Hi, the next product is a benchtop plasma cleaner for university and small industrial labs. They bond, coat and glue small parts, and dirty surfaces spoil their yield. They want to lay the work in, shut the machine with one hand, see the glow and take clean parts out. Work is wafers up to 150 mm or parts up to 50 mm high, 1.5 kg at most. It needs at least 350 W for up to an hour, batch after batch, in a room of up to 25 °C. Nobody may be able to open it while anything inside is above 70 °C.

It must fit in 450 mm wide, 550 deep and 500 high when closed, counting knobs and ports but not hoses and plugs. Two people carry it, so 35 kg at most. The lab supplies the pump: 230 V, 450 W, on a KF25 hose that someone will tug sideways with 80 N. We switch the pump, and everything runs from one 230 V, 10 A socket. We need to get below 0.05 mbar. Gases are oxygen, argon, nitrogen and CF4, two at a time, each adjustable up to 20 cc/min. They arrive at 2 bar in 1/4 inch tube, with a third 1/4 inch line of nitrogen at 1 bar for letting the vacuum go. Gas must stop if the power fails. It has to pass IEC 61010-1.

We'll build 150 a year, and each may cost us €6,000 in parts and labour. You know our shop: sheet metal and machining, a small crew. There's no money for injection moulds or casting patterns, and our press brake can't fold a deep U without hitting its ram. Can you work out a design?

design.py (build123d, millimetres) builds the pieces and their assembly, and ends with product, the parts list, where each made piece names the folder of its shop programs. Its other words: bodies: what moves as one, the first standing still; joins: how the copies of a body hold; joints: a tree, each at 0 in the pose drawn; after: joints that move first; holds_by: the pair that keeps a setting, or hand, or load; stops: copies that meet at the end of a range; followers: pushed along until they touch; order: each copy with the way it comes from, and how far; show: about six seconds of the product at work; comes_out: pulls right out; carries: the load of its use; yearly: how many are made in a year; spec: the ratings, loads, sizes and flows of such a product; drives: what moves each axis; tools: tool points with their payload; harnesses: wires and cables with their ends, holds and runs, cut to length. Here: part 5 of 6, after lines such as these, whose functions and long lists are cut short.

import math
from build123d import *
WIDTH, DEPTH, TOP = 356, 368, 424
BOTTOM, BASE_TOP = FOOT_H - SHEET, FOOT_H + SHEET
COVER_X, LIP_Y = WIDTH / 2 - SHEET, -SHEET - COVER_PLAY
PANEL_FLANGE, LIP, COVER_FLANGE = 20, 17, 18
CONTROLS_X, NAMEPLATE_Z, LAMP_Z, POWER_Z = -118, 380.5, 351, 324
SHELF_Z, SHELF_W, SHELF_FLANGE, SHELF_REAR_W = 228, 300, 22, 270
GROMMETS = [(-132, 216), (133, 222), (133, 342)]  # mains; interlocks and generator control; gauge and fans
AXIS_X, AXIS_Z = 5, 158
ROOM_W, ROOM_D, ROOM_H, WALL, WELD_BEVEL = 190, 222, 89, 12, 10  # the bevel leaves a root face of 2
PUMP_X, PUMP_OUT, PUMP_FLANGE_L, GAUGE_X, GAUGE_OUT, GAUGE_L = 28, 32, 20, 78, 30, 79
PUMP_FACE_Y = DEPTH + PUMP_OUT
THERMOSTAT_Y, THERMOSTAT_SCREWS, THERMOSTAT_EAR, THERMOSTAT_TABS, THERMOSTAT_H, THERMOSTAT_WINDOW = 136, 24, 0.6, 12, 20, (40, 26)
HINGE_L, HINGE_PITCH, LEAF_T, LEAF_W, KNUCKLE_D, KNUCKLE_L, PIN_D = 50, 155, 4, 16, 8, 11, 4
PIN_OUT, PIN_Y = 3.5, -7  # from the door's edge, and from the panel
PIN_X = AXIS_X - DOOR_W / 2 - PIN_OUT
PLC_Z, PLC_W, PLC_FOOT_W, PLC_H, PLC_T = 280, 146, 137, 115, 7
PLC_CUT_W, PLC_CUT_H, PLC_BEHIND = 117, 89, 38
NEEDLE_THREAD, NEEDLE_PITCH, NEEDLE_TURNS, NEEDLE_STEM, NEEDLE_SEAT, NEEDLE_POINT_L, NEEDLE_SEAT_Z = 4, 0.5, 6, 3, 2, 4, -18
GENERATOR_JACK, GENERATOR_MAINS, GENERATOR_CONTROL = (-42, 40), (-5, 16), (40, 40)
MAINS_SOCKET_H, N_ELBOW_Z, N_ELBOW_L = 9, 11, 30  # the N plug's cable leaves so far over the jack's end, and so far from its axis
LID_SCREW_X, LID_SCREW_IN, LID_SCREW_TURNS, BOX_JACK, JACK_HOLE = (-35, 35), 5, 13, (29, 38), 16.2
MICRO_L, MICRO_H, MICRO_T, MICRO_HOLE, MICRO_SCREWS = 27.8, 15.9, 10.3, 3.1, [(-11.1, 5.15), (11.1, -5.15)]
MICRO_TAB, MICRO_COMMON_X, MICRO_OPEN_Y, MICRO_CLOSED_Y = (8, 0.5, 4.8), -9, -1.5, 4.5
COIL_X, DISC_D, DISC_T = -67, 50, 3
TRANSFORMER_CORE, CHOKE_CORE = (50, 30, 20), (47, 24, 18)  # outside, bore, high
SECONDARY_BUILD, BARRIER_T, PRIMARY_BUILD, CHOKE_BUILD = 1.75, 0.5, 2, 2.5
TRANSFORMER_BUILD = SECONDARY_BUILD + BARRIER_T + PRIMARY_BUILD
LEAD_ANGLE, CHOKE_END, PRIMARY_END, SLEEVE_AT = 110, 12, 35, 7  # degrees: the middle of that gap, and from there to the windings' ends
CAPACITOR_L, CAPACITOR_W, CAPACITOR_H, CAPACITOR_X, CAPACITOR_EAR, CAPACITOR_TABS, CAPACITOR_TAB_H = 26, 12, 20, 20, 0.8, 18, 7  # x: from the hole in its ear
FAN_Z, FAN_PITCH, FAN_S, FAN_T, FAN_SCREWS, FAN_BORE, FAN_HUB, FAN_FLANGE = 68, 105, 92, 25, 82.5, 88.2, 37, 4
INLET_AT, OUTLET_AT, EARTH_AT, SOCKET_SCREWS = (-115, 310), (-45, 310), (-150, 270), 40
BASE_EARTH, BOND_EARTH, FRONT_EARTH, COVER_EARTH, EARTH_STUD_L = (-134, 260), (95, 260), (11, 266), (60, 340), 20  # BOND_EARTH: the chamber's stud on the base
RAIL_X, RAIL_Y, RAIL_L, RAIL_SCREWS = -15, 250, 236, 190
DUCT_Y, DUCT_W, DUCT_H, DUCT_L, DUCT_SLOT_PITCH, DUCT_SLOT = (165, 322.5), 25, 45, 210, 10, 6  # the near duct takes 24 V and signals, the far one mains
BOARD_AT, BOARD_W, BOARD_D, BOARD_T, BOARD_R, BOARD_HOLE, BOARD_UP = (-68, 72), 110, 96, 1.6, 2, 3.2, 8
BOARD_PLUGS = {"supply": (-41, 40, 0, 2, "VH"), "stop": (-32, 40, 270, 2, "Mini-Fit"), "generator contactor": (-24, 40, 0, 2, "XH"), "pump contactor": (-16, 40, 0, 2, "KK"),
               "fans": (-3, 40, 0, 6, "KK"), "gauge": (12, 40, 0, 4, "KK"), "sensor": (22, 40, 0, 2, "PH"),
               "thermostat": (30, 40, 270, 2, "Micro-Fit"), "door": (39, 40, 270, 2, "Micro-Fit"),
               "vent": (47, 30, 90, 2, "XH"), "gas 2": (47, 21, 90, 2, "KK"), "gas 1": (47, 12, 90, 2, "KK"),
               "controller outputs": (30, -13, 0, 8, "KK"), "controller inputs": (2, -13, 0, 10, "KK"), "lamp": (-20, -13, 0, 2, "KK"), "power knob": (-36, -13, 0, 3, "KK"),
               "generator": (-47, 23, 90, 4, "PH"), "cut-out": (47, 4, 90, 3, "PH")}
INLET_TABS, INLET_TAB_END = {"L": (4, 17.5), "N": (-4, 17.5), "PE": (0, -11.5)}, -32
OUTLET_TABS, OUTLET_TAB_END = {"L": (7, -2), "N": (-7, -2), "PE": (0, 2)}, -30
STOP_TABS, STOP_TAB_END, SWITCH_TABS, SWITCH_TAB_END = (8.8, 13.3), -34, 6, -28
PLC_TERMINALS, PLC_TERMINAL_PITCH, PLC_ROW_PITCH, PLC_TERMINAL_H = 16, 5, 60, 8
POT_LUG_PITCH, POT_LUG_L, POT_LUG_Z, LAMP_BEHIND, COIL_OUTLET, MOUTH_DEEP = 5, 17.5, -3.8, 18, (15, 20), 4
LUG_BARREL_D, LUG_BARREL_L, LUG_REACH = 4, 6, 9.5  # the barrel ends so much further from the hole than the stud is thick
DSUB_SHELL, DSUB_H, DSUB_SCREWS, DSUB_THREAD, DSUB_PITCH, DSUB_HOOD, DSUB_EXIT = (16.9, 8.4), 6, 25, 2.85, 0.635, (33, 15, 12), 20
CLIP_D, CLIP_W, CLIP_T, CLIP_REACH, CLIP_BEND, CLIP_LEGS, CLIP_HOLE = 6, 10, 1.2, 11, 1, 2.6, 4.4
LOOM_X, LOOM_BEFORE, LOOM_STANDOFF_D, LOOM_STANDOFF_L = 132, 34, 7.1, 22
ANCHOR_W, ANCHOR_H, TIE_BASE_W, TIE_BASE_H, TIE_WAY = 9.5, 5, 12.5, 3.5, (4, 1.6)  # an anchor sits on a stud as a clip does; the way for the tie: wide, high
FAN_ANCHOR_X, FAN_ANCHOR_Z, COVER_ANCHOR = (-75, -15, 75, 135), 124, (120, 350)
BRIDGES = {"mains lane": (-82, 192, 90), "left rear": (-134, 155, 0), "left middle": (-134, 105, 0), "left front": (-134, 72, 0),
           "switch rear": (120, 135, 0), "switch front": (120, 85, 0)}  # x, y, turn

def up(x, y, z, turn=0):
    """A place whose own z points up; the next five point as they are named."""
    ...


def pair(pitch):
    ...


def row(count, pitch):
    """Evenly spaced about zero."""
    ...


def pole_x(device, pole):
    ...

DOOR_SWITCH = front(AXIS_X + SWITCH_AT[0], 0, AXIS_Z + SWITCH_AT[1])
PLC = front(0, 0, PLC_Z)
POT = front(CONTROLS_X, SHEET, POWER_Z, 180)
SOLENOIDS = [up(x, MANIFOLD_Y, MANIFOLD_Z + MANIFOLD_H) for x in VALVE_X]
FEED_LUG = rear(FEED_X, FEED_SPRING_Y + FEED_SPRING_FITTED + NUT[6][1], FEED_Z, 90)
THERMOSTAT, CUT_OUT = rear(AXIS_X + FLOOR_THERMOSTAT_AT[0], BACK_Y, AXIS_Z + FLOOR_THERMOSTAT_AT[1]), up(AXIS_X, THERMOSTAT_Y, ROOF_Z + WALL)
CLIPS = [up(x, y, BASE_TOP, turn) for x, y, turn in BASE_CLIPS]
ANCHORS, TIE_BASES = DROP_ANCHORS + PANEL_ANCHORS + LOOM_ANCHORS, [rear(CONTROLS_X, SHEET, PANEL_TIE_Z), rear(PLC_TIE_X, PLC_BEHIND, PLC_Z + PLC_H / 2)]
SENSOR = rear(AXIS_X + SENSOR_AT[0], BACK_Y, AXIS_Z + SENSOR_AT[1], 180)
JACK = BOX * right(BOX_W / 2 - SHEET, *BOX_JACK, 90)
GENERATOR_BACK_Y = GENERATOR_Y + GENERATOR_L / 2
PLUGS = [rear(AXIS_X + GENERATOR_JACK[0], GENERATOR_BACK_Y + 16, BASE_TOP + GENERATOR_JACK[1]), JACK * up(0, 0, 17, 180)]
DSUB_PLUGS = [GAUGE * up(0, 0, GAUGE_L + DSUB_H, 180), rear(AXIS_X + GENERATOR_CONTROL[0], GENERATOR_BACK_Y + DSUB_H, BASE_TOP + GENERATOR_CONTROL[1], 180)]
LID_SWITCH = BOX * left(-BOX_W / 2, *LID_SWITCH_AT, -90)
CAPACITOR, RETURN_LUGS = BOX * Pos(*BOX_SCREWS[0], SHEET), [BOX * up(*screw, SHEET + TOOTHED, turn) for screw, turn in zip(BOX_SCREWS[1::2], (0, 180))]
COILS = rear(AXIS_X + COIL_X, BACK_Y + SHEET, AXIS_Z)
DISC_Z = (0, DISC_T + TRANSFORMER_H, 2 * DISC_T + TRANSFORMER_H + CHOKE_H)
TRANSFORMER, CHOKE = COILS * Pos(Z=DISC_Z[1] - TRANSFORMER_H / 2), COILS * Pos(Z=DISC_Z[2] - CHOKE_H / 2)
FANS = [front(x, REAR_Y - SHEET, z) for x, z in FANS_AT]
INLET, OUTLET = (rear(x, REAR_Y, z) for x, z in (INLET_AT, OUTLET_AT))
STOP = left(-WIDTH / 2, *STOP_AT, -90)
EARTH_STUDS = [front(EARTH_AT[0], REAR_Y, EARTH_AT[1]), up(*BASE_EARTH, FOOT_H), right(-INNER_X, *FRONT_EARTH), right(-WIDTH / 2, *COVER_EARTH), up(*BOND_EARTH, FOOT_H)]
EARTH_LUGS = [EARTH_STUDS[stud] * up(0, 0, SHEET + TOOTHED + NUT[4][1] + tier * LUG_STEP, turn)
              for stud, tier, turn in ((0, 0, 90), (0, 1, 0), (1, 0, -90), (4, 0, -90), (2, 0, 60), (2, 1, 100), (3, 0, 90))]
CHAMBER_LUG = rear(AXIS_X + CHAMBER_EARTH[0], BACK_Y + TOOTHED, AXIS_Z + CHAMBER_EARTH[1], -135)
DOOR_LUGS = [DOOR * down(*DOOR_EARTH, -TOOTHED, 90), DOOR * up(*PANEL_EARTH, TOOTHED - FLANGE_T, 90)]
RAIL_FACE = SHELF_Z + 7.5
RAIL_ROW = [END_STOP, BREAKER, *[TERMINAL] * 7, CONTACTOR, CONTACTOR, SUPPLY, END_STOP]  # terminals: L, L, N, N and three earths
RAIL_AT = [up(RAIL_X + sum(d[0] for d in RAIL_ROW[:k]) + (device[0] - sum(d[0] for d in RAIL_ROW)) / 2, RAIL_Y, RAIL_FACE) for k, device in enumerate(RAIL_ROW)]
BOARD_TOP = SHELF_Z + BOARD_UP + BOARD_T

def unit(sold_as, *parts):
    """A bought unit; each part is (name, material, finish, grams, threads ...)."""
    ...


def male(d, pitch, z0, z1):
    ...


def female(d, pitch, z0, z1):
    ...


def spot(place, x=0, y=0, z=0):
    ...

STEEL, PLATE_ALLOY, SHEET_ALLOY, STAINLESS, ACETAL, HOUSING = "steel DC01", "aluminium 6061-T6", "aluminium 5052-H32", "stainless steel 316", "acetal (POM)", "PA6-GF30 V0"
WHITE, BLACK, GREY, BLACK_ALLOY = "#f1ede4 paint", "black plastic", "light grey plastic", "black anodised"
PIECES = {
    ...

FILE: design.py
    **unit("power entry module IEC C14, 250 V 10 A, two-pole switch and fuse T8A", ("Mains inlet", "PA6 V0", BLACK, 28), ("Mains rocker", "PC V0", "red plastic", 1.5)),
    **unit("IEC appliance outlet C13, 10 A, screwed", ("Pump outlet", "PA6 V0", BLACK, 15)),
    **unit("emergency stop switch, 30 mm head, twist release, 2 NC, 24 V 3 A", ("Stop button body", "PA6", BLACK, 5, male(16, 1, -9.5, -0.5)),
           ("Stop button head", "PA6", "red plastic", 6), ("Stop button nut", "PA6", "grey plastic", 1.5, female(16, 1, 0, 4)), ("Stop button contacts", "PA6", "grey plastic", 5)),
    **unit("toothed lock washer DIN 6797 A, M4", *[(name, "spring steel", "zinc steel", 0.1) for name in ("Toothed washer", "Door earth washer")]),
    **unit("bare crimp ring terminal M4, 1.5 mm2", *[(name, "copper, tinned", "tin", 0.8) for name in ("Earth lug", "Door earth lug")]),
    **unit("bare crimp ring terminal M6, 1.5 mm2", ("Feed lug", "copper, tinned", "tin", 1)),
    **unit("DIN rail 35 x 7.5, cut to 236", ("DIN rail", "zinc steel", "zinc steel", 85)),
    **unit("end clamp for 35 mm rail", ("End clamp", HOUSING, "grey plastic", 9)),
    **unit("circuit breaker 2-pole C10 230 V", ("Breaker", HOUSING, GREY, 135)),
    **unit("feed-through rail terminal with bridge socket, 2.5 mm2 24 A", ("Terminal", HOUSING, GREY, 7.3)),
    **unit("plug-in bridge for two rail terminals", ("Terminal bridge", "copper", "red plastic", 1.5)),
    **unit("rail earth terminal 2.5 mm2", ("Earth terminal", HOUSING, "#7fb82e plastic", 9)),
    **unit("miniature contactor 230 V 9 A, two poles, coil 24 V 3 W", ("Contactor", HOUSING, GREY, 130)),
    **unit("rail power supply 230 V to 24 V 2.5 A 60 W", ("Power supply", HOUSING, "#3d5f8f plastic", 300)),
    **unit("slotted wiring duct 25 x 45 with cover", ("Duct", "PVC", "grey plastic", 32), ("Duct cover", "PVC", "grey plastic", 13)),
}


def copies(name, first, last=None):
    """The first so many copies of a piece, or those from first to last."""
    return [f"{name}-{k}" for k in (range(first, last + 1) if last else range(1, first + 1))]


ABOVE, BELOW, FRONT, BEHIND, LEFT, RIGHT = [0, 0, 1], [0, 0, -1], [0, -1, 0], [0, 1, 0], [-1, 0, 0], [1, 0, 0]
RAIL_DEVICES = ["End clamp-1", "Breaker-1", *copies("Terminal", 4), *copies("Earth terminal", 3), *copies("Contactor", 2), "Power supply-1", "End clamp-2"]


# ================================================================ wiring
NEAR, FAR = -1, 1
RAIL = {name: k for k, name in enumerate(("Q1", "XL1", "XL2", "XN1", "XN2", "XE1", "XE2", "XE3", "K1", "K2", "G1"), 1)}  # places on the rail
LIVE, NEUTRAL, EARTH = "1.5 mm2 brown", "1.5 mm2 blue", "1.5 mm2 green-yellow"  # H07V2-K, 90 C
LITZ, SLEEVED, SCREENED = "1.4 mm2 litz silicone white", "0.38 mm2 litz silicone 4000 V red", {"kind": "4x0.14 screened cable", "d": 4.4}
ARCH_Z, LANE_Y = BOARD_TOP + 30, BRIDGES["mains lane"][1]  # wires turn so high over the board
# Each lane of the near duct lies so far behind its middle, and so high over the shelf
LANES = {"generator contactor": (6, 39), "pump contactor": (6, 35.5), "supply": (3, 31), "fans": (-3, 29.5), "gauge": (-8, 29.5), "control": (-8, 25), "interlocks": (-3, 21)}
BRAID_X = RAIL_X + DUCT_L / 2 - DUCT_SLOT_PITCH  # sleevings start inside the duct
COVER_PLUG, FAN_PLUG = [9 - COVER_X, COVER_ANCHOR[0] + 40, COVER_ANCHOR[1]], [148, 336, 165]  # where the cover's and the rear panel's leads part from the frame's


def heading(place, x=0, y=0, z=0):
    return [round(b - a, 3) for a, b in zip(spot(place), spot(place, x, y, z))]


def wire_ends(on, by, out, *points, **more):
    """A terminal at each point, numbered from 1."""
    pins = {"pins": {str(k): at for k, at in enumerate(points, 1)}} if len(points) > 1 else {}
    return {"on": on, "by": by, "at": points[0], "out": out, **pins, **more}


def drawn(copy, on, by, place, x, z, **more):
    """A plug or lug that is a piece; the wire leaves it along its own x."""
    return {"on": on, "drawn": copy, "by": by, "at": spot(place, x, 0, z), "out": heading(place, 1), **more}


def ring_lug(copy, on, place, d=4):
    return drawn(copy, on, f"ring M{d}", place, d + LUG_REACH, LUG_BARREL_D / 2)


def tail(winding, coil, radius, angle):
    """A winding's own end, square to its rim."""
    place = coil * Rot(Z=LEAD_ANGLE + angle)
    return wire_ends(f"{winding} winding-1", "lead", heading(place, 1), spot(place, radius))


def ferrules(device, side, *poles):
    k, size = RAIL[device], RAIL_ROW[RAIL[device]]
    return wire_ends(RAIL_DEVICES[k], "ferrule", [0, side, 0], *[spot(RAIL_AT[k], pole_x(size, pole), side * (size[1] / 2 - MOUTH_DEEP), 0.55 * size[4]) for pole in poles])


def controller_row(y, count):
    return wire_ends("Controller case-1", "ferrule", BEHIND,
                     *[spot(PLC, x, PLC_H / 2 + y, -PLC_BEHIND - PLC_TERMINAL_H) for x in row(PLC_TERMINALS, PLC_TERMINAL_PITCH)[:count]])


def tie(copy, place, high):
    """Round a bundle that lies along the place's y, with its middle so high."""
    return {"tie": copy, "at": spot(place, z=high), "along": heading(place, y=1)}


def in_lane(lane, x):
    return [x, DUCT_Y[0] + LANES[lane][0], SHELF_Z + LANES[lane][1]]


PRIMARY_R, SECONDARY_R, CHOKE_R = TRANSFORMER_CORE[0] / 2 + TRANSFORMER_BUILD, TRANSFORMER_CORE[0] / 2 + SECONDARY_BUILD + BARRIER_T, CHOKE_CORE[0] / 2 + CHOKE_BUILD
LUG_SEATS = {"inlet lug": "Earth stud-1", "rail lug": "Earth stud-1", "base lug": "Earth stud-2", "bond lug": "Earth stud-5", "front lug": "Earth stud-3", "loop lug": "Earth stud-3",
             "cover lug": "Earth stud-4", "chamber lug": "Chamber back-1", "primary lug": "Matching box-1", "secondary lug": "Matching box-1"}
KEYED = {**dict.fromkeys(("J3", "J4", "J10", "J15"), "marker sleeve, and as it is held its lead reaches no other header of its kind"),
         **dict.fromkeys(("J8", "J9"), "marker sleeve; the two loops lie in series, so swapped they still cut the generator"),
         **dict.fromkeys(("J11", "J12"), "marker sleeve; a swap of the two gases shows on the floats in the final test")}

ENDS = {
    **{f"J{k}": {"board": "Interface board-1", "ref": f"J{k}"} for k in range(1, len(BOARD_PLUGS) + 1)},

    "inlet": wire_ends("Mains inlet-1", "spade 4.8", FRONT, *[spot(INLET, *INLET_TABS[core], INLET_TAB_END) for core in "LN"]),
    "inlet PE": wire_ends("Mains inlet-1", "spade 4.8", FRONT, spot(INLET, *INLET_TABS["PE"], INLET_TAB_END)),
    "Q1 in": ferrules("Q1", FAR, 0, 1), "Q1 L out": ferrules("Q1", NEAR, 0), "Q1 N out": ferrules("Q1", NEAR, 1),
    **{f"{name} {face}": ferrules(name, side, 0) for name in RAIL if name[0] == "X" for face, side in (("near", NEAR), ("far", FAR))},
    **{f"{name} {core} {face}": ferrules(name, side, pole) for name, fed in (("K1", FAR), ("K2", NEAR)) for pole, core in enumerate("LN") for face, side in (("in", fed), ("out", -fed))},
    **{f"G1 {core}": ferrules("G1", FAR, pole) for pole, core in enumerate(("L", "N", "PE"))},
    "G1 24V": ferrules("G1", NEAR, 0, 1), "K1 coil": ferrules("K1", NEAR, 2, 3), "K2 coil": ferrules("K2", NEAR, 2, 3),
    **{f"outlet {core}": wire_ends("Pump outlet-1", "flag 4.8", BELOW, spot(OUTLET, *tab, OUTLET_TAB_END + 3)) for core, tab in OUTLET_TABS.items()},
    "generator mains": {"on": "Generator-1", "by": "pluggable 5.08 3", "out": BEHIND, "row": RIGHT, "fitted_in_place": True,
                        "at": [AXIS_X + GENERATOR_MAINS[0], GENERATOR_BACK_Y + MAINS_SOCKET_H, BASE_TOP + GENERATOR_MAINS[1]]},
    **{name: ring_lug(f"Earth lug-{k}", on, place) for k, ((name, on), place) in enumerate(zip(LUG_SEATS.items(), (*EARTH_LUGS, CHAMBER_LUG, *RETURN_LUGS)), 1)},
    "door lug": ring_lug("Door earth lug-1", "Door-1", DOOR_LUGS[0]), "panel lug": ring_lug("Door earth lug-2", "Front panel-1", DOOR_LUGS[1]),

    "PLC inputs": controller_row(PLC_ROW_PITCH / 2, 10), "PLC outputs": controller_row(-PLC_ROW_PITCH / 2, 8),
    "lamp": wire_ends("Lamp-1", "lead", BEHIND, *[[CONTROLS_X + x, LAMP_BEHIND, LAMP_Z] for x in pair(4)]),
    "power knob": wire_ends("Potentiometer body-1", "solder", BEHIND, *[spot(POT, -x, 2 - POT_LUG_L, POT_LUG_Z) for x in row(3, POT_LUG_PITCH)]),
    **{name: wire_ends(f"Solenoid coil-{k}", "lead", BEHIND, *[spot(valve, x, *COIL_OUTLET) for x in pair(3)])
       for k, (name, valve) in enumerate(zip(("gas 1", "gas 2", "vent"), SOLENOIDS), 1)},
    **{name: wire_ends(body, "spade 6.3", heading(at, z=1), *[spot(at, x, 0, THERMOSTAT_H) for x in pair(THERMOSTAT_TABS)])
       for name, body, at in (("thermostat", "Thermostat body-1", THERMOSTAT), ("cut-out", "Cutout body-1", CUT_OUT))},
    "sensor": wire_ends("Wall sensor-1", "lead", RIGHT, *[spot(SENSOR, 4 + LUG_REACH, y, LUG_BARREL_D / 2) for y in pair(1)]),
    "door switch": wire_ends("Door switch-1", "spade 2.8", BEHIND, *[spot(DOOR_SWITCH, x, 0, SWITCH_TAB_END) for x in pair(SWITCH_TABS)]),
    "lid COM": wire_ends("Lid switch-1", "flag 4.8", RIGHT, spot(LID_SWITCH, MICRO_COMMON_X, 3 - MICRO_H / 2 - MICRO_TAB[0], (MICRO_T + MICRO_TAB[2]) / 2), row=FRONT),
    "lid NO": wire_ends("Lid switch-1", "flag 4.8", RIGHT, spot(LID_SWITCH, MICRO_L / 2 + MICRO_TAB[0] - 3, MICRO_OPEN_Y, (MICRO_T + MICRO_TAB[2]) / 2)),
    **{name: drawn(f"Signal plug-{k}", on, "D-sub 9", DSUB_PLUGS[k - 1], DSUB_EXIT, DSUB_HOOD[2] / 2, keyed="marked on its hood; the generator's is tied out of the gauge's reach")
       for k, (name, on) in enumerate((("gauge", "Gauge head-1"), ("control", "Generator-1")), 1)},
    **{f"{lane} strip": {"by": "strip", "at": in_lane(lane, BOARD_AT[0] + BOARD_PLUGS[plug][0] + 20), "along": RIGHT} for lane, plug in (("gauge", "gauge"), ("control", "generator"))},
    **{f"fan {k}": wire_ends(f"Fan frame-{k}", "lead", ABOVE, *[spot(fan, x, FAN_S / 2, FAN_FLANGE / 2) for x in pair(2)]) for k, fan in enumerate(FANS, 1)},
    "fan socket": {"by": "Micro-Fit 2x3", "at": FAN_PLUG, "out": ABOVE, "row": BEHIND, "mates": "Fans.fan plug"},
    "fan plug": {"by": "Micro-Fit 2x3", "at": FAN_PLUG, "out": BELOW, "row": BEHIND, "mates": "Fan feed.fan socket"},
    "stop": wire_ends("Stop button contacts-1", "spade 2.8", RIGHT, *[spot(STOP, x, -STOP_TABS[1] / 2, STOP_TAB_END) for x in pair(STOP_TABS[0])]),
    **{f"stop link {k}": wire_ends("Stop button contacts-1", "spade 2.8", RIGHT, spot(STOP, x, STOP_TABS[1] / 2, STOP_TAB_END)) for k, x in enumerate(pair(STOP_TABS[0]), 1)},
    "cover socket": {"by": "Mini-Fit 2x2", "at": COVER_PLUG, "out": BEHIND, "row": ABOVE, "mates": "Cover.cover plug"},
    "cover plug": {"on": "Left side-1", "by": "Mini-Fit 2x2", "at": COVER_PLUG, "out": FRONT, "row": ABOVE, "mates": "Cover loop.cover socket"},

    "generator out": drawn("N plug-1", "Generator-1", "N", PLUGS[0], N_ELBOW_L, N_ELBOW_Z), "box in": drawn("N plug-2", "N jack-1", "N", PLUGS[1], N_ELBOW_L, N_ELBOW_Z),
    "jack pin": wire_ends("N jack-1", "solder", RIGHT, spot(JACK, z=-9)),
    "primary start": tail("Primary", TRANSFORMER, PRIMARY_R, -PRIMARY_END), "primary end": tail("Primary", TRANSFORMER, PRIMARY_R, PRIMARY_END),
    "secondary start": tail("Secondary", TRANSFORMER, SECONDARY_R, -SLEEVE_AT), "secondary end": tail("Secondary", TRANSFORMER, SECONDARY_R, SLEEVE_AT),
    "choke start": tail("Choke", CHOKE, CHOKE_R, -CHOKE_END), "choke end": tail("Choke", CHOKE, CHOKE_R, CHOKE_END),
    "coil splice": {"by": "splice", "at": spot(COILS * up(0, 0, DISC_Z[1] + DISC_T / 2, LEAD_ANGLE), DISC_D / 2 + 11), "along": BEHIND},
    **{name: wire_ends("Blocking capacitor-1", "solder", BEHIND, spot(CAPACITOR, CAPACITOR_X + x, 0, CAPACITOR_H + CAPACITOR_TAB_H))
       for name, x in zip(("capacitor out", "capacitor in"), pair(CAPACITOR_TABS))},
    "feed lug": ring_lug("Feed lug-1", "Feed rod-1", FEED_LUG, 6),
}
# Ends that wait for a later step than their harness
LATER = {**dict.fromkeys(("outlet L", "outlet N", "outlet PE", "fan socket", "fan plug"), "Shelf screw-1"), "rail lug": "Earth lug-2",
         **dict.fromkeys(("J15", "J16"), "Board screw-1"), "cover socket": "@cover"}

HOLDS = {
    **{name: tie("Shelf-1", up(x, y, SHELF_Z, turn), 4 if name == "mains lane" else 2.5) for name, (x, y, turn) in BRIDGES.items()},
    **{name: tie(f"Tie anchor-{k}", ANCHORS[k - 1], ANCHOR_H + (2 if "fan" in name else 3.5))
       for k, name in enumerate(("right high", "right low", "left high", "left low", "fan tie 1", "fan tie 2", "fan tie 3", "fan tie 4", "cover tie", "loom tie", "rear tie"), 1)},
    **{name: tie(f"Tie base-{k}", TIE_BASES[k - 1], TIE_BASE_H + high) for k, (name, high) in enumerate((("panel tie", 2), ("PLC tie", 3)), 1)},
    **{f"clip {k}": {"by": f"Cable clip-{k}", "at": spot(clip, z=CLIP_T + CLIP_D / 2), "along": heading(clip, y=1), "after": f"Clip nut-{k}"} for k, clip in enumerate(CLIPS, 1)},
    "switch fork": {"at": in_lane("interlocks", BRAID_X), "along": RIGHT}, "fan braid": {"at": in_lane("fans", BRAID_X), "along": RIGHT},
    "board fork": {"at": in_lane("interlocks", BOARD_AT[0] + BOARD_W / 2), "along": RIGHT},
    "back fork": {"at": spot(THERMOSTAT, -30, -6, 52), "along": LEFT},
    **{f"valve fork {k}": {"at": spot(SOLENOIDS[k - 1], -18, COIL_OUTLET[0] + 17, COIL_OUTLET[1]), "along": LEFT} for k in (1, 2)},
}


def middle(stop):
    """Of a hold, of a board's plug, or between an end's pins."""
    if stop in HOLDS:
        return HOLDS[stop]["at"]
    if "board" in ENDS[stop]:
        x, y, *_ = list(BOARD_PLUGS.values())[int(stop[1:]) - 1]
        return [BOARD_AT[0] + x, BOARD_AT[1] + y, BOARD_TOP]
    pins = ENDS[stop].get("pins", {"1": ENDS[stop]["at"]}).values()
    return [round(sum(axis) / len(pins), 2) for axis in zip(*pins)]


def off(stop, dx=0, dy=0, dz=0):
    """A point so far from an end or hold."""
    return [v + d for v, d in zip(middle(stop), (dx, dy, dz))]


def level(stop, x=None, y=None, z=None):
    """A point level with an end or hold, but for what is given."""
    return [own if given is None else given for own, given in zip(middle(stop), (x, y, z))]


def through(grommet, dx=0, dy=0, dz=0):
    return spot(up(*GROMMETS[grommet - 1], SHELF_Z), dx, dy, dz)


def slot(x):
    return RAIL_X + DUCT_SLOT_PITCH * round((x - RAIL_X) / DUCT_SLOT_PITCH)


def from_rail(end, lane):
    """Points from a rail device through the nearest slot into a lane of the duct on its side."""
    x, side = slot(middle(end)[0]), ENDS[end]["out"][1]
    duct, high = DUCT_Y[side == FAR], SHELF_Z + lane[1]
    return [off(end, dy=10 * side), [x, duct - side * (DUCT_W / 2 + 3), high], [x, duct + lane[0], high]]


def from_board(plug, lane):
    """Points from a plug of the board through the nearest slot into a lane of the near duct."""
    x, y, z = in_lane(lane, slot(middle(plug)[0]))
    return [level(plug, z=ARCH_Z), level(plug, y=BOARD_AT[1] + BOARD_D / 2 + 6, z=ARCH_Z), [x, DUCT_Y[0] - DUCT_W / 2 - 8, z], [x, y, z]]


def free(*via, **more):
    return {"via": list(via), **more}


def dressed(*via, **more):
    """Bent by hand along its points, which give its length."""
    return free(*via, dressed=True, **more)


def ducted(side, *via, **more):
    return free(*via, **{"in": f"Duct-{1 + (side == FAR)}"}, **more)


def far_link(start, end, lane):
    return [start, 0, *from_rail(start, lane), *from_rail(end, lane)[::-1], end]


def low_link(start, end, y):
    """Before the rail, under the wires that leave it."""
    return dressed(start, 0, level(start, y=y), level(start, y=y, z=RAIL_FACE), level(end, y=y, z=RAIL_FACE), level(end, y=y), end)


def to_rear(start, high, x, *onward):
    """Along the far duct, and out through the slot in its back that is nearest x."""
    way = from_rail(start, (0, high))
    way += [at for at in ([slot(x), DUCT_Y[1] + y, SHELF_Z + high] for y in (0, DUCT_W - 3)) if at not in way]
    return dressed(start, 0, *way, *onward)


def to_outlet(start, high, end):
    return to_rear(start, high, middle(end)[0], off(end, dz=-15), end)


def to_lane(end, dy, dz):
    """From a rail device forward and down to its place in the bundle on the shelf."""
    _, y, z = off("mains lane", 0, dy, dz)
    return dressed(end, 0, level(end, y=y), level(end, y=y, z=z), "mains lane")


def to_rail(plug, end, lane):
    return [plug, 0, *from_board(plug, lane), *from_rail(end, LANES[lane])[::-1], end]


def to_loom_tie(start, lane):
    return [start, 0, in_lane(lane, LOOM_X), "loom tie"]


def cores(start, end, size, *nets):
    """Pin to pin from 1 on; each net is (name, colour, amps)."""
    return [[net, f"{start}.{k}", f"{end}.{k}", f"{size} {colour}", amps] for k, (net, colour, amps) in enumerate(nets, 1)]


def load(plug, end, size, net, colour, amps):
    """The net on pin 1, and ground on pin 2."""
    return cores(plug, end, size, (net, colour, amps), ("GND", "black", amps))


def harness(name, after, runs, wires=(), cables=()):
    """It has the ends and holds that its runs name. A wire ends on pin 1 unless it names another."""
    stops = [stop for run in runs for stop in run["via"] if isinstance(stop, str)]
    return {"name": name, "after": after, "runs": runs, "cables": list(cables), "holds": {stop: HOLDS[stop] for stop in stops if stop in HOLDS},
            "ends": {stop: {**ENDS[stop], **{word: table[stop] for word, table in (("keyed", KEYED), ("after", LATER)) if stop in table}} for stop in stops if stop in ENDS},
            "wires": [[net, *[end if "." in end else f"{end}.1" for end in (a, b)], *rest] for net, a, b, *rest in wires]}


def screened(name, plug, end, pins, *onward):
    """Each pin is (net, the D-sub's pin, colour, amps). The screen is clamped in the D-sub's hood; the jacket ends in the duct, and its cores go on to the board."""
    strip = f"{end} strip"
    return harness(name, ENDS[end]["drawn"],
                   [dressed(plug, 0, *from_board(plug, end), strip, cover="twisted"), ducted(NEAR, *to_loom_tie(strip, end)), free("loom tie", *onward, end)],
                   cores(plug, strip, "0.14 mm2", *[(net, colour, amps) for net, _, colour, amps in pins]),
                   [{**SCREENED, "from": strip, "to": end, "cores": [[net, str(k), *rest] for k, (net, *rest) in enumerate(pins, 1)]}])


FAN_CORES, STOP_CORES = [("+24V", "red", 0.13), ("GND", "black", 0.13)] * len(FANS), [("+24V", "red", 0.8), ("24V_COILS", "pink", 0.8)]

# Mains: 230 V 10 A at the inlet, through its fuse T8A and two-pole switch and the breaker Q1 (C10) to the terminals XL and XN: "Inlet", "Rail mains".
#   Generator, 480 W, 2.1 A: contactor K1, "Generator mains".  Pump, which stands apart, 450 W, 2.5 A: contactor K2, rear outlet.  Supply G1, 70 W: far duct.
#   Earth: inlet, rear stud, terminals XE, then supply, outlet, generator, base and front panel; from the base to the chamber, and from the front panel
#   to the door and the cover. The shelf is earthed by its rail. Each stud stands on bare sheet under a toothed washer and a nut of its own.
#   Mains keeps to the far duct, the lane before the rail and the left grommet; 24 V and signals to the near duct and the right grommets. Push-on terminals are insulated.
# Control: 24 V 2.5 A from G1 ("Supply and coils") to the interface board and its fuse T2A, which feeds the controller (4 W, "Controller"), three fans
#   (3 W each, "Fan feed", "Fans") and the gauge (1 W, "Gauge").
#   The stop button ("Cover loop", "Cover") breaks the 24 V of contactors and valves; the stopped pump's own inlet valve then keeps its oil from the chamber.
#   It shares its plug with the cover's earth, so nothing starts while that is open. The loop lets the cover lift 130, for a hand to reach the plug.
#   The controller's relays ("Controller") work K1 and K2 (3 W each, "Supply and coils"), both gas valves and the vent valve (4 W each, "Valves"), and the
#   generator's enable ("Generator control") with the lamp (0.4 W). Two interlocks, independent of each other and of the program, each take the mains off the
#   generator: door switch, lid switch and the 65 C thermostat ("Interlocks"), in series, themselves carry the 0.5 A of K1, enable and gas valves;
#   the board's relay, in the circuits of K1 and enable, is closed only while the gauge gives a true reading under 2 Torr and the roof's 80 C cut-out
#   ("Cut-out") is shut. The power knob ("Lamp and knob") gives the generator 0 to 10 V.
#   Cool-down hold: the board's second relay breaks the vent valve's circuit, so that the vacuum keeps the door shut, until the wall's thermistor ("Interlocks")
#   is under 44 C and the tray, which the board follows from the power and time of the run, under 60 C: about six minutes after a long run at 400 W.
#   The controller's inputs are the gauge and the wall's temperature (0 to 10 V), each of the two loops, the stop button, the hold, and the first relay's
#   back contact, which must prove it dropped before each run.
# Plasma: 50 kHz, 400 W, 141 V 2.8 A from the generator, which regulates its power as the discharge changes, by RG400 ("Coax") to the transformer; 565 V 0.7 A
#   through choke and capacitor ("Matching box") to the feed rod and tray, and back through the chamber's wall. The capacitor (-145 ohm) cancels the choke
#   (157 ohm), lets the tray bias itself, and keeps direct current out of the transformer. Litz ends are tinned, and soldered into their lugs.
#   Full power runs for the timer's whole hour in a room of up to 28 C; the thermostat opens if the fans fail or the air's way is blocked.
HARNESSES = [
    harness("Inlet earth", "Earth lug-1",
            [dressed("inlet PE", 0, off("inlet PE", dy=-24), off("inlet PE", EARTH_AT[0] - INLET_AT[0], -24), level("inlet lug", z=middle("inlet PE")[2]), "inlet lug")],
            [["PE", "inlet PE", "inlet lug", EARTH]]),
    harness("Inlet", "Earth lug-2", [dressed("inlet", 0, level("inlet", y=off("Q1 in", dy=15)[1]), off("Q1 in", dy=15, dz=25), off("Q1 in", dy=15), "Q1 in", cover="ties")],
            cores("inlet", "Q1 in", "1.5 mm2", ("L_IN", "brown", 4.9), ("N_IN", "blue", 4.9))),
    harness("Rail mains", "Duct screw-1",
            [dressed("Q1 L out", 0, level("Q1 L out", y=LANE_Y), level("XL1 near", y=LANE_Y), "XL1 near"),
             dressed("Q1 N out", 0, level("Q1 N out", y=LANE_Y + 5), level("Q1 N out", middle("XN1 near")[0], LANE_Y + 5), off("XN1 near", dy=-12), "XN1 near"),
             low_link("XL2 near", "K2 L in", LANE_Y + 15), low_link("XN2 near", "K2 N in", LANE_Y + 18.5),
             dressed(*far_link("XL1 far", "K1 L in", (4, 25))), dressed(*far_link("XN1 far", "K1 N in", (4, 21.5))),
             *[ducted(FAR, *far_link(f"{start} far", f"G1 {core}", (4, high))) for start, core, high in (("XL2", "L", 35.5), ("XN2", "N", 32), ("XE2", "PE", 28.5))],
             to_outlet("K2 L out", 18, "outlet L"), to_outlet("K2 N out", 14.5, "outlet N"), to_outlet("XE3 far", 11, "outlet PE"),
             to_rear("XE1 far", 14.5, INLET_AT[0] + 10, off("rail lug", 25), "rail lug")],
            [["L", "Q1 L out", "XL1 near", LIVE, 4.9], ["N", "Q1 N out", "XN1 near", NEUTRAL, 4.9], ["PE", "rail lug", "XE1 far", EARTH],
             ["L", "XL1 far", "K1 L in", LIVE, 2.1], ["N", "XN1 far", "K1 N in", NEUTRAL, 2.1], ["L", "XL2 near", "K2 L in", LIVE, 2.5], ["N", "XN2 near", "K2 N in", NEUTRAL, 2.5],
             ["L", "XL2 far", "G1 L", LIVE, 0.3], ["N", "XN2 far", "G1 N", NEUTRAL, 0.3], ["PE", "XE2 far", "G1 PE", EARTH],
             ["L_PUMP", "K2 L out", "outlet L", LIVE, 2.5], ["N_PUMP", "K2 N out", "outlet N", NEUTRAL, 2.5], ["PE", "XE3 far", "outlet PE", EARTH]]),
    harness("Generator mains", "Earth lug-5",
            [to_lane("K1 N out", -1.6, -2), to_lane("K1 L out", 1.6, -2), to_lane("XE3 near", -3.2, 1), to_lane("XE2 near", 0, 1), to_lane("XE1 near", 3.2, 1),
             dressed("mains lane", 0, off("mains lane", -12), off("mains lane", -36, 2, 14), through(1, dz=18), through(1, dz=-18), off("left high", dz=15), "left high", 0, "left low", cover="ties"),
             dressed("left low", 0, off("left low", dz=-45), off("clip 1", dy=-32), "clip 1", 0, level("clip 1", y=middle("clip 2")[1]), "clip 2",
                     0, off("clip 2", 25), level("generator mains", y=middle("clip 2")[1]), "generator mains", cover="ties"),
             dressed("left low", 0, off("left low", dz=-12), off("base lug", 0, -20, 50), off("base lug", dy=-20), "base lug"),
             dressed("mains lane", 0, off("mains lane", -18, -5, -2), level("left rear", y=LANE_Y - 5), "left rear", 0, "left middle", 0, "left front"),
             free("left front", 77, "front lug")],
            [["L_GENERATOR", "K1 L out", "generator mains.1", LIVE, 2.1], ["N_GENERATOR", "K1 N out", "generator mains.2", NEUTRAL, 2.1], ["PE", "XE3 near", "generator mains.3", EARTH],
             ["PE", "XE1 near", "base lug", EARTH], ["PE", "XE2 near", "front lug", EARTH]]),
    harness("Chamber earth", "Earth lug-4", [free("chamber lug", 120, off("bond lug", 0, -20, 50), "bond lug")], [["PE", "chamber lug", "bond lug", EARTH]]),
    harness("Door earth", "Hinge screw-1", [free("door lug", 82, [PIN_X, PIN_Y, AXIS_Z], "panel lug")],  # it lies along the hinges' axis, behind the door's edge
            [["PE", "door lug", "panel lug", "1.5 mm2 silicone flex green-yellow"]]),

    harness("Supply and coils", "Duct screw-1",
            [ducted(NEAR, *to_rail("J1", "G1 24V", "supply"), cover="twisted"), dressed(*to_rail("J3", "K1 coil", "generator contactor"), cover="twisted"),
             ducted(NEAR, *to_rail("J4", "K2 coil", "pump contactor"), cover="twisted")],
            [*load("J1", "G1 24V", "0.75 mm2", "24V_IN", "red", 1.7), *load("J3", "K1 coil", "AWG22", "GENERATOR", "orange", 0.13), *load("J4", "K2 coil", "AWG22", "PUMP", "violet", 0.13)]),
    harness("Controller", "Supply tube-2",
            [free("J14", 94, "PLC tie", 105, off("PLC inputs", -25, 26), off("PLC inputs", dy=32), "PLC inputs", cover="ties"),
             free("J13", 95, off("PLC outputs", -12, 26, -18), off("PLC outputs", dy=30), "PLC outputs", cover="ties")],
            [*cores("J14", "PLC inputs", "AWG22", ("+24V", "red", 0.17), ("GND", "black", 0.17), ("PRESSURE", "white", 0.001), ("GND", "black", 0.001), ("DROPPED", "grey", 0.01),
                    ("DOOR_SHUT", "orange", 0.01), ("24V_COILS", "pink", 0.01), ("PERMIT", "violet", 0.01), ("WALL", "white", 0.001), ("TRAY_COOL", "grey", 0.01)),
             *cores("J13", "PLC outputs", "AWG22", ("24V_COILS", "pink", 0.3), ("PUMP", "white", 0.13), ("VENT_CALL", "grey", 0.17), ("PERMIT", "violet", 0.5),
                    ("GENERATOR_CALL", "orange", 0.13), ("PLASMA_CALL", "white", 0.03), ("GAS_2", "grey", 0.17), ("GAS_1", "white", 0.17))]),
    harness("Lamp and knob", "Tie base-1",
            [free("lamp", 75, off("lamp", 0, 12, -16), "panel tie", 85, off("J15", -12, -24, 35), "J15", cover="twisted"),
             free("power knob", 65, off("power knob", 0, 15, -15), "panel tie", 78, off("J16", -8, -24, 32), "J16", cover="twisted")],
            [*load("J15", "lamp", "AWG24", "PLASMA", "red", 0.02), *cores("J16", "power knob", "AWG24", ("+10V", "orange", 0.001), ("WIPER", "white", 0.001), ("GND", "black", 0.001))]),
    harness("Valves", "Supply tube-2",
            [free("vent", 60, "valve fork 2"), free("gas 2", 29, "valve fork 2"), free("valve fork 2", 30, "valve fork 1", cover="spiral"), free("gas 1", 29, "valve fork 1"),
             *[free("valve fork 1", 44, plug) for plug in ("J10", "J11", "J12")]],
            [*load("J12", "gas 1", "AWG22", "GAS_1", "red", 0.17), *load("J11", "gas 2", "AWG22", "GAS_2", "red", 0.17), *load("J10", "vent", "AWG22", "VENT", "red", 0.17)]),
    harness("Cut-out", "Thermostat screw-3",
            [dressed("J18", 0, off("J18", dz=21), off("J18", 12, 6, 21), off("J18", 12, 36, 21), off("cut-out", dz=30), "cut-out", cover="twisted")],
            cores("J18", "cut-out", "AWG24 PTFE", ("+24V", "red", 0.05), ("COOL", "white", 0.05))),

    harness("Interlocks", "Sensor screw-1",
            [*[dressed(plug, 0, *from_board(plug, "interlocks"), "board fork", cover="twisted") for plug in ("J7", "J8", "J9")], ducted(NEAR, "board fork", 0, "switch fork"),
             free("switch fork", 60, "switch rear", 50, "switch front", 60, "door switch", cover="sleeve"), dressed(*to_loom_tie("switch fork", "interlocks"), cover="braid"),
             free("loom tie", 101, through(2, 0, -3), "right high", 60, "right low", 112, off("back fork", 42, -30, -10), "back fork", cover="braid"),
             free("right high", 75, "sensor", cover="twisted"), free("back fork", 42, "thermostat"), free("back fork", 60, "lid COM"), free("back fork", 43, "lid NO")],
            [["24V_COILS", "J9.1", "door switch.1", "AWG20 PTFE pink", 0.5], ["LID", "door switch.2", "lid COM", "AWG20 PTFE white", 0.5],
             ["DOOR_SHUT", "lid NO", "J9.2", "AWG20 PTFE orange", 0.5], *cores("J8", "thermostat", "AWG20 PTFE", ("DOOR_SHUT", "orange", 0.5), ("PERMIT", "violet", 0.5)),
             *load("J7", "sensor", "AWG26 PTFE", "THERMISTOR", "white", 0.001)]),
    screened("Generator control", "J17", "control", [("POWER", "1", "green", 0.001), ("GND", "6", "yellow", 0.001), ("PLASMA", "2", "brown", 0.01), ("GND", "7", "white", 0.01)],
             105, through(2, 1, 2), "right high", 60, "right low", 125),
    screened("Gauge", "J6", "gauge", [("+24V", "3", "brown", 0.05), ("GND", "4", "white", 0.05), ("PRESSURE", "5", "green", 0.001), ("GND", "8", "yellow", 0.001)],
             121, "rear tie", 135, through(3, -1, 3), off("gauge", 30, 0, 27)),
    harness("Fan feed", "Signal plug-1",
            [ducted(NEAR, "J5", 0, *from_board("J5", "fans"), "fan braid"), dressed(*to_loom_tie("fan braid", "fans"), cover="braid"),
             free("loom tie", 121, "rear tie", 99, through(3, 0, -3), "fan socket", cover="braid")],
            cores("J5", "fan socket", "AWG24", *FAN_CORES)),
    harness("Fans", "Fan screw-12",
            [free("fan 1", 31, "fan tie 1", 60, "fan tie 2", 90, "fan tie 3", 60, "fan tie 4", 55, "fan plug"),
             dressed("fan 2", 0, level("fan 2", z=FAN_ANCHOR_Z), "fan tie 3"), free("fan 3", 31, "fan tie 4")],
            [[net, f"fan plug.{k + 1}", f"fan {k // 2 + 1}.{k % 2 + 1}", f"AWG24 {colour}", amps] for k, (net, colour, amps) in enumerate(FAN_CORES)]),
    harness("Cover loop", "Earth lug-6",
            [free("J2", 102, off("J2", -12, -20, 35), off("left middle", 3, -25, 16), "left middle", cover="twisted"), free("loop lug", 77, "left front", 33, "left middle"),
             free("left middle", 290, off("left middle", -8, 80, 10), off("cover socket", 10, 72, -55), "cover socket", cover="braid")],
            [*cores("J2", "cover socket", "AWG20 flex", *STOP_CORES), ["PE", "loop lug", "cover socket.4", "AWG16 flex green-yellow"]]),
    harness("Cover", "Earth lug-7",
            [free("stop", 95, off("stop", 19, 20, -6), "cover tie", cover="twisted"), free("cover lug", 50, "cover tie", 29.5, "cover plug"),
             free("stop link 1", 40, off("stop link 1", 28, -STOP_TABS[0] / 2), "stop link 2")],
            [*cores("cover plug", "stop", "AWG20", *STOP_CORES), ["STOP_LINK", "stop link 1", "stop link 2", "AWG20 red", 0.8], ["PE", "cover plug.4", "cover lug", "AWG16 green-yellow"]]),

    harness("Coax", "N plug-2", [free("generator out", 140, "box in")], cables=[{"kind": "RG400 coax", "d": 5, "from": "generator out", "to": "box in", "amps": 2.8}]),
    harness("Matching box", "Box screw-2",
            [free("primary start", 38, "jack pin"), free("primary end", 36, "primary lug"), free("secondary start", 30, "secondary lug"),
             free("secondary end", 21, "coil splice", 21, "choke start"), free("choke end", 85, off("capacitor in", 4, 22, 40), "capacitor in"),
             free("capacitor out", 88, off("capacitor out", 0, 16, 26), off("feed lug", 0, 12, 14), "feed lug")],
            [["RF_IN", "jack pin", "primary start", LITZ, 2.8], ["RF_RETURN", "primary end", "primary lug", LITZ, 2.8], ["RF_RETURN", "secondary start", "secondary lug", SLEEVED, 0.7],
             ["RF_HIGH", "secondary end", "coil splice", SLEEVED, 0.7], ["RF_HIGH", "coil splice", "choke start", SLEEVED, 0.7], ["RF_CHOKE", "choke end", "capacitor in", SLEEVED, 0.7],
             ["RF_TRAY", "capacitor out", "feed lug", "1 mm2 silicone 3000 V red", 0.7]]),
]


# ================================================================ order of assembly
def joined(how, to, *names):
    return [[name, to, how] for name in names]


def put(way, travel, *names):
    return {"put": list(names), "from": way, "travel": travel}


def group(name, first, *steps):
    return {"group": name, "steps": [{"put": [first]}, *steps]}


def led(path, *names):
    return {"put": list(names), "path": path}


def through_door(lift, *names):
    return led([[0, 0, lift], [0, -ROOM_D - 10, 0]], *names)


def earthing(way, stud):
    """The first washer bites into the bare sheet, and its nut locks the stud."""
    return [put(way, EARTH_STUD_L + 2, f"{name}-{stud}") for name in ("Toothed washer", "Earth nut")]


def lug_steps(way, k):
    """A lug comes with its wire, and has a washer and a nut of its own."""
    return [put(way, EARTH_STUD_L + 2, f"Earth lug-{k}"), *earthing(way, k + len(EARTH_STUDS))]


def on_studs(name, first, last):
    """The studs, washers or nuts of these anchors."""
    return copies(name, first + len(CLIPS), last + len(CLIPS))


def anchor_steps(way, first, last):
    return [put(way, 12, *copies("Tie anchor", first, last)), *[put(way, 12, *on_studs(name, first, last)) for name in ("Clip washer", "Clip nut")]]


def fan_steps(k):
    return [put(FRONT, 30, f"Fan frame-{k}", f"Fan rotor-{k}"), put(BEHIND, 15, *copies("Fan screw", 4 * k - 3, 4 * k))]


def cooler_steps(k, way):
    """From that side the bracket is screwed to the chamber, and a heat sink and its duct go on."""
    out = [80 * v for v in way]
    return [led([[0, 0, -10], out], *copies("Bracket screw", 2 * k + 3, 2 * k + 4)), led([out], f"Heat sink-{k}"), led([out], *copies("Heat sink screw", 6 * k - 5, 6 * k)),
            led([[0, 0, PANEL_FLANGE], out], f"@air duct {k}"), led([[0, -10, 0], out], *copies("Air duct screw", 4 * k - 3, 4 * k - 2)),
            put(BEHIND, 10, *copies("Air duct screw", 4 * k - 1, 4 * k))]


def fans_at(angle):
    return dict.fromkeys(ROTORS, angle)


def rotameter(k):
    return [*[f"{name}-{k}" for name in ("Meter block", "Meter plug", "Flow tube", "Float", "Valve bonnet", "Valve needle", "Gas knob", "Gas inlay", "Meter stud")],
            f"Meter stud-{k + 2}", *copies("Meter cap", 2 * k - 1, 2 * k), *copies("Float stop", 2 * k - 1, 2 * k)]


FRONT_NUTS = ["Cover nut-9", *copies("Hinge nut", 2), *copies("Small hinge nut", 4), "Door earth nut-1"]
CONTROLLER = ["Controller case-1", "Controller bezel-1", "Controller display-1", *copies("Number key", 10), *copies("Command key", 2), *copies("Arrow key", 4)]
VALVES = ["gas valve 1", "gas valve 2", "vent valve"]
ROTORS = ["fan 1", "fan 2", "fan 3"]
SHELL = ["Chamber floor-1", "Chamber wall-1", "Chamber wall-2", "Chamber roof-1"]

ORDER = [
    group("chamber", "Chamber back-1", put(BEHIND, 15, "Pump tube-1"), put(BEHIND, 20, "Pump flange-1"), put(BEHIND, 15, "Gauge stub-1"),
          *[put(FRONT, 20, name) for name in (*SHELL, "Chamber flange-1")],
          through_door(-5, "Gas plate-1"), through_door(-12, *copies("Gas plate screw", 6)),
          *[put(FRONT, ROOM_D + 40, name) for name in ("Wall O-ring-1", "Feed bush-1", "Rod O-ring-1", "Feed rod-1")],
          *[put(BEHIND, 30, name) for name in ("Feed cap-1", "Feed washer-1", "Feed spring-1", "Feed nut-1")],
          through_door(10, *copies("Tray standoff", 4)), put(FRONT, ROOM_D, "Tray-1"),
          *[through_door(lift, *copies(name, 4)) for name, lift in (("Tray bush", 22), ("Tray washer", 12), ("Tray spring", 12), ("Tray screw", 42))],
          put(FRONT, ROOM_D, "Tray strap-1"), *[through_door(10, f"Strap {part}-1") for part in ("washer", "screw")],
          *[put(FRONT, ROOM_D, f"Strap {part}-2") for part in ("washer", "screw")],
          put(FRONT, 10, *copies("Door magnet", 2)), put(FRONT, 15, *copies("Magnet screw", 2))),
    *[group(f"hinge {k}", f"Fixed leaf-{k}", put(FRONT, 15, *copies("Hinge washer", 2 * k - 1, 2 * k)), put(FRONT, 15, f"Door leaf-{k}"),
            put(ABOVE, HINGE_L + 5, f"Hinge pin-{k}")) for k in (1, 2)],
    group("door", "Door-1", *[put(FRONT, 20, name) for name in ("Window O-ring-1", "Window-1", "Window cushion-1", "Viewport ring-1", "Knob stud-1", "Door knob-1")],
          put(FRONT, 25, *copies("Ring screw", 4)), put(BEHIND, 10, "Window screen-1"), put(BEHIND, 10, *copies("Screen screw", 4)), put(BEHIND, 10, "Door seal-1"),
          put(BEHIND, 15, "@hinge 1"), put(BEHIND, 15, "@hinge 2"), put(BEHIND, 15, *copies("Door leaf screw", 4)),
          put(BEHIND, 10, *copies("Magnet keeper", 2)), put(BEHIND, 15, *copies("Keeper screw", 2)), *[put(BEHIND, 15, f"Door earth {part}-1") for part in ("washer", "lug", "screw")]),
    group("valve block", "Manifold-1", put(BELOW, 5, "Manifold seal-1"), put(ABOVE, 5, *copies("Solenoid O-ring", 3)),
          *[put(ABOVE, 12, f"Solenoid tube-{k}", f"Solenoid coil-{k}", f"Solenoid plunger-{k}") for k in (1, 2, 3)],
          put(BEHIND, 5, *copies("Port O-ring", 3)), put(BEHIND, 12, *copies("Connector", 2), "Vent filter-1"), put(BEHIND, 12, *copies("Tube nut", 5, 7))),
    group("transformer", "Transformer core-1", *[{"put": [name], "in_place": "wound"} for name in ("Secondary winding-1", "Winding barrier-1", "Primary winding-1")]),
    group("choke", "Choke core-1", {"put": ["Choke winding-1"], "in_place": "wound"}),
    group("box", "Matching box-1", put(FRONT, 5, *copies("Lid nut", 4)), put(RIGHT, 20, "N jack-1"), put(LEFT, 20, "N jack nut-1"),
          put(RIGHT, 10, "Lid switch-1", "Lid switch plunger-1"), put(RIGHT, 20, *copies("Lid switch screw", 2)), put(LEFT, 10, *copies("Lid switch nut", 2))),
    *[group(f"bracket {k}", f"Chamber bracket-{k}", put(ABOVE, 5, *copies("Bracket nut", 2 * k - 1, 2 * k)),
            put(BEHIND, 5, *copies("Air duct nut", 4 * k - 3, 4 * k - 2)), put(FRONT, 5, *copies("Air duct nut", 4 * k - 1, 4 * k))) for k in (1, 2)],
    *[group(f"air duct {k}", f"Air duct-{k}", put(FRONT, 12, *on_studs("Clip stud", 2 * k - 1, 2 * k)), *anchor_steps(BEHIND, 2 * k - 1, 2 * k)) for k in (1, 2)],
    group("front", "Front panel-1", put(RIGHT, 5, *copies("Cover nut", 4)), put(LEFT, 5, *copies("Cover nut", 5, 8)), put(BEHIND, 5, *FRONT_NUTS),
          put(LEFT, 25, "Earth stud-3"), *earthing(RIGHT, 3), *[put(FRONT, 15, f"Door earth {part}-2") for part in ("washer", "lug", "screw")],
          put(FRONT, 5, "Nameplate-1"), put(FRONT, 10, *copies("Nameplate screw", 2)), put(BEHIND, 10, *copies("Nameplate nut", 2)),
          put(FRONT, 25, "Lamp-1"), put(BEHIND, 25, "Lamp nut-1"),
          put(BEHIND, 25, "Potentiometer body-1", "Potentiometer shaft-1"), put(FRONT, 25, "Potentiometer nut-1"),
          put(FRONT, 20, "Power knob-1"), put(BELOW, 10, "Power knob screw-1"), put(FRONT, 5, "Power inlay-1"),
          *[put(FRONT, 30, *rotameter(k)) for k in (1, 2)], put(BEHIND, 25, *copies("Meter nut", 4)), put(BEHIND, 12, *copies("Tube nut", 4)),
          put(FRONT, 55, *CONTROLLER), put(RIGHT, 6, "Controller clamp-1"), put(LEFT, 6, "Controller clamp-2"), put(BEHIND, 22, *copies("Clamp screw", 2)),
          put(BEHIND, 10, *copies("Tie base", 2)), put(FRONT, PUMP_FACE_Y + 20, "@chamber"), put(BEHIND, DEPTH, *copies("Lower flange screw", 3))),
    group("shelf", "Shelf-1", put(FRONT, 5, *copies("Shelf nut", 3)), put(BELOW, 25, *copies("Rail nut", 6), *copies("Board standoff", 4), *copies("Loom standoff", 2)),
          put(ABOVE, 10, *copies("Grommet", 3)), put(ABOVE, 12, *copies("Tie anchor", 10, 11)), *[put(ABOVE, 12, *copies(name, 2)) for name in ("Loom washer", "Loom screw")],
          put(ABOVE, 10, "DIN rail-1"), put(ABOVE, 16, *copies("Rail screw", 2)), *[put(RIGHT, RAIL_L, name) for name in RAIL_DEVICES], put(ABOVE, 15, *copies("Terminal bridge", 2))),
    group("rear", "Rear panel-1", put(FRONT, 5, *copies("Cover nut", 10, 16), *copies("Socket nut", 4), *copies("Collar nut", 4)),
          put(BEHIND, 25, "Earth stud-1"), *earthing(FRONT, 1), put(BEHIND, 12, *on_studs("Clip stud", 5, 8)), *anchor_steps(FRONT, 5, 8),
          *fan_steps(1), *fan_steps(2), *fan_steps(3),
          put(BEHIND, 40, "Mains inlet-1", "Mains rocker-1"), put(BEHIND, 40, "Pump outlet-1"), put(BEHIND, 12, *copies("Socket screw", 4)), *lug_steps(FRONT, 1),
          put(BEHIND, 25, *copies("Gas filter", 2), "Bulkhead union-1"), put(FRONT, 25, *copies("Bulkhead nut", 3)),
          put(FRONT, 12, *copies("Tube nut", 8, 10)), put(BEHIND, 12, *copies("Inlet nut", 3))),
    group("left side", "Left side-1", put(LEFT, 25, "Earth stud-4", *on_studs("Clip stud", 9, 9))),
    group("cover", "Cover top-1", put(LEFT, 25, "@left side"), put(RIGHT, 25, "Right side-1"), *earthing(RIGHT, 4), *anchor_steps(RIGHT, 9, 9),
          put(LEFT, 15, "Stop button body-1", "Stop button head-1"), put(RIGHT, 12, "Stop button nut-1"), put(RIGHT, 10, "Stop button contacts-1"), *lug_steps(RIGHT, 7)),

    {"put": ["Base-1"]}, put(ABOVE, 5, *copies("Base nut", 8), *copies("Foot nut", 4)), put(BELOW, 25, "Earth stud-2", "Earth stud-5", *copies("Clip stud", 2)),
    *earthing(ABOVE, 2), *earthing(ABOVE, 5),
    *[put(BELOW, 10, f"Foot-{k}", f"Foot washer-{k}") for k in (1, 2, 3, 4)], put(BELOW, 20, *copies("Foot screw", 4)),
    put(ABOVE, 10, "@bracket 1"), put(ABOVE, 10, "@bracket 2"), put(BELOW, 10, *copies("Bracket screw", 4)),
    put(FRONT, PUMP_FACE_Y + 20, "@front"), put(BELOW, 10, *copies("Base screw", 4)),
    *cooler_steps(1, RIGHT), *cooler_steps(2, LEFT),
    led([[0, 0, 8], [0, DEPTH, 0]], "Generator-1"), put(BELOW, 10, *copies("Generator screw", 4)),
    *[put(BEHIND, 30, name) for name in ("Toothed washer-13", "Earth lug-8", "Earth screw-1")], *lug_steps(ABOVE, 4),
    put(BEHIND, 15, "Door switch-1", "Door switch plunger-1"), put(BEHIND, 30, "Thermostat cap-1", "Thermostat body-1"), put(BEHIND, 30, *copies("Thermostat screw", 2)),
    put(BEHIND, 30, "@box"), put(BEHIND, 80, "Blocking capacitor-1"), put(BEHIND, 80, "Box screw-1", "Box screw-3"),
    *[put(BEHIND, 80, name) for name in ("Coil disc-1", "Transformer spacer-1", "@transformer", "Coil disc-2", "Choke spacer-1", "@choke", "Coil disc-3",
                                        "Coil washer-1", "Coil wave washer-1", "Coil screw-1", "Feed lug-1", "Feed nut-2", "Toothed washer-14", "Earth lug-9")],
    *[led([[0, 15, 0], [3, 0, 2], [0, 65, 0]], name) for name in ("Toothed washer-15", "Earth lug-10")], put(BEHIND, 80, "Box screw-2", "Box screw-4"),
    put(BEHIND, 80, "Matching lid-1"), put(BEHIND, 10, *copies("Lid screw", 4)), put(BEHIND, 12, "N plug-1"), put(LEFT, 12, "N plug-2"),
    put(BEHIND, 10, "Centring ring-1", "Centring seal-1"), put(BEHIND, 10, "Gauge port-1", "Gauge head-1"),
    put(ABOVE, 60, "KF clamp-1"), led([[0, 0, -22], [80, 0, 0]], "KF clamp-2"), put(RIGHT, 20, "KF clamp bolt-1"),
    put(BEHIND, DEPTH, "@shelf"), led([[0, 60, 0], [0, 0, 200]], *copies("Upper flange screw", 3)),
    *[led([[0, 0, 20], [0, 40, 0], [0, 0, 180]], *names) for names in (["Interface board-1"], copies("Board screw", 4))],
    put(ABOVE, 220, "Cutout cap-1", "Cutout body-1"), put(ABOVE, 220, *copies("Thermostat screw", 3, 4)),
    led([[0, 0, 20], [0, 15, 0], [0, 0, 200]], "@valve block"), put(ABOVE, 220, *copies("Manifold screw", 2)),
    *[led([[0, 15, 0], [0, 0, 200]], name) for name in ("Second feed tube-1", "First feed tube-1")],
    *[put(BEHIND, 15, name) for name in ("Purge tube-1", "Supply tube-1", "Supply tube-2")],
    put(LEFT, 280, *copies("Duct", 2)), put(ABOVE, 55, *copies("Duct screw", 4)),
    *lug_steps(ABOVE, 3), *lug_steps(RIGHT, 5), *[put(ABOVE, 12, *copies(name, 2)) for name in ("Cable clip", "Clip washer", "Clip nut")], *lug_steps(RIGHT, 6),
    *[put(BEHIND, 30, name) for name in ("Wall sensor-1", "Sensor washer-1", "Sensor screw-1")], put(BEHIND, 12, *copies("Signal plug", 2)), put(ABOVE, 10, *copies("Duct cover", 2)),
    put(BEHIND, 80, "@rear"), put(BELOW, 10, *copies("Base screw", 5, 8)), put(BEHIND, 10, *copies("Shelf screw", 3)), *lug_steps(FRONT, 2),
    *[led([[0, 5, 0], [0, 0, lift], [0, 40, 0]], f"Port collar-{k}") for k, lift in ((1, 18), (2, -18))],
    *[put(BEHIND, 40, *copies(name, 4)) for name in ("Collar washer", "Collar screw")],
    put(FRONT, 30, "@door"), put(FRONT, 30, *copies("Hinge screw", 2), *copies("Small hinge screw", 4)),
    put(ABOVE, TOP, "@cover"), put(LEFT, 10, *copies("Cover screw", 4)), put(RIGHT, 10, *copies("Cover screw", 5, 8)),
    put(FRONT, 10, "Cover screw-9"), put(BEHIND, 10, *copies("Cover screw", 10, 16)),
]

PUMP_MOUTH = [AXIS_X + PUMP_X, PUMP_FACE_Y - 4, AXIS_Z]
WIDE_OPEN = 360 * NEEDLE_TURNS
LID_UNSCREWED = {f"lid screw {k}": 360 * LID_SCREW_TURNS for k in (1, 2, 3, 4)}

product = {
    "name": "Benchtop plasma cleaner",
    "yearly": 150,
    "pieces": PIECES,
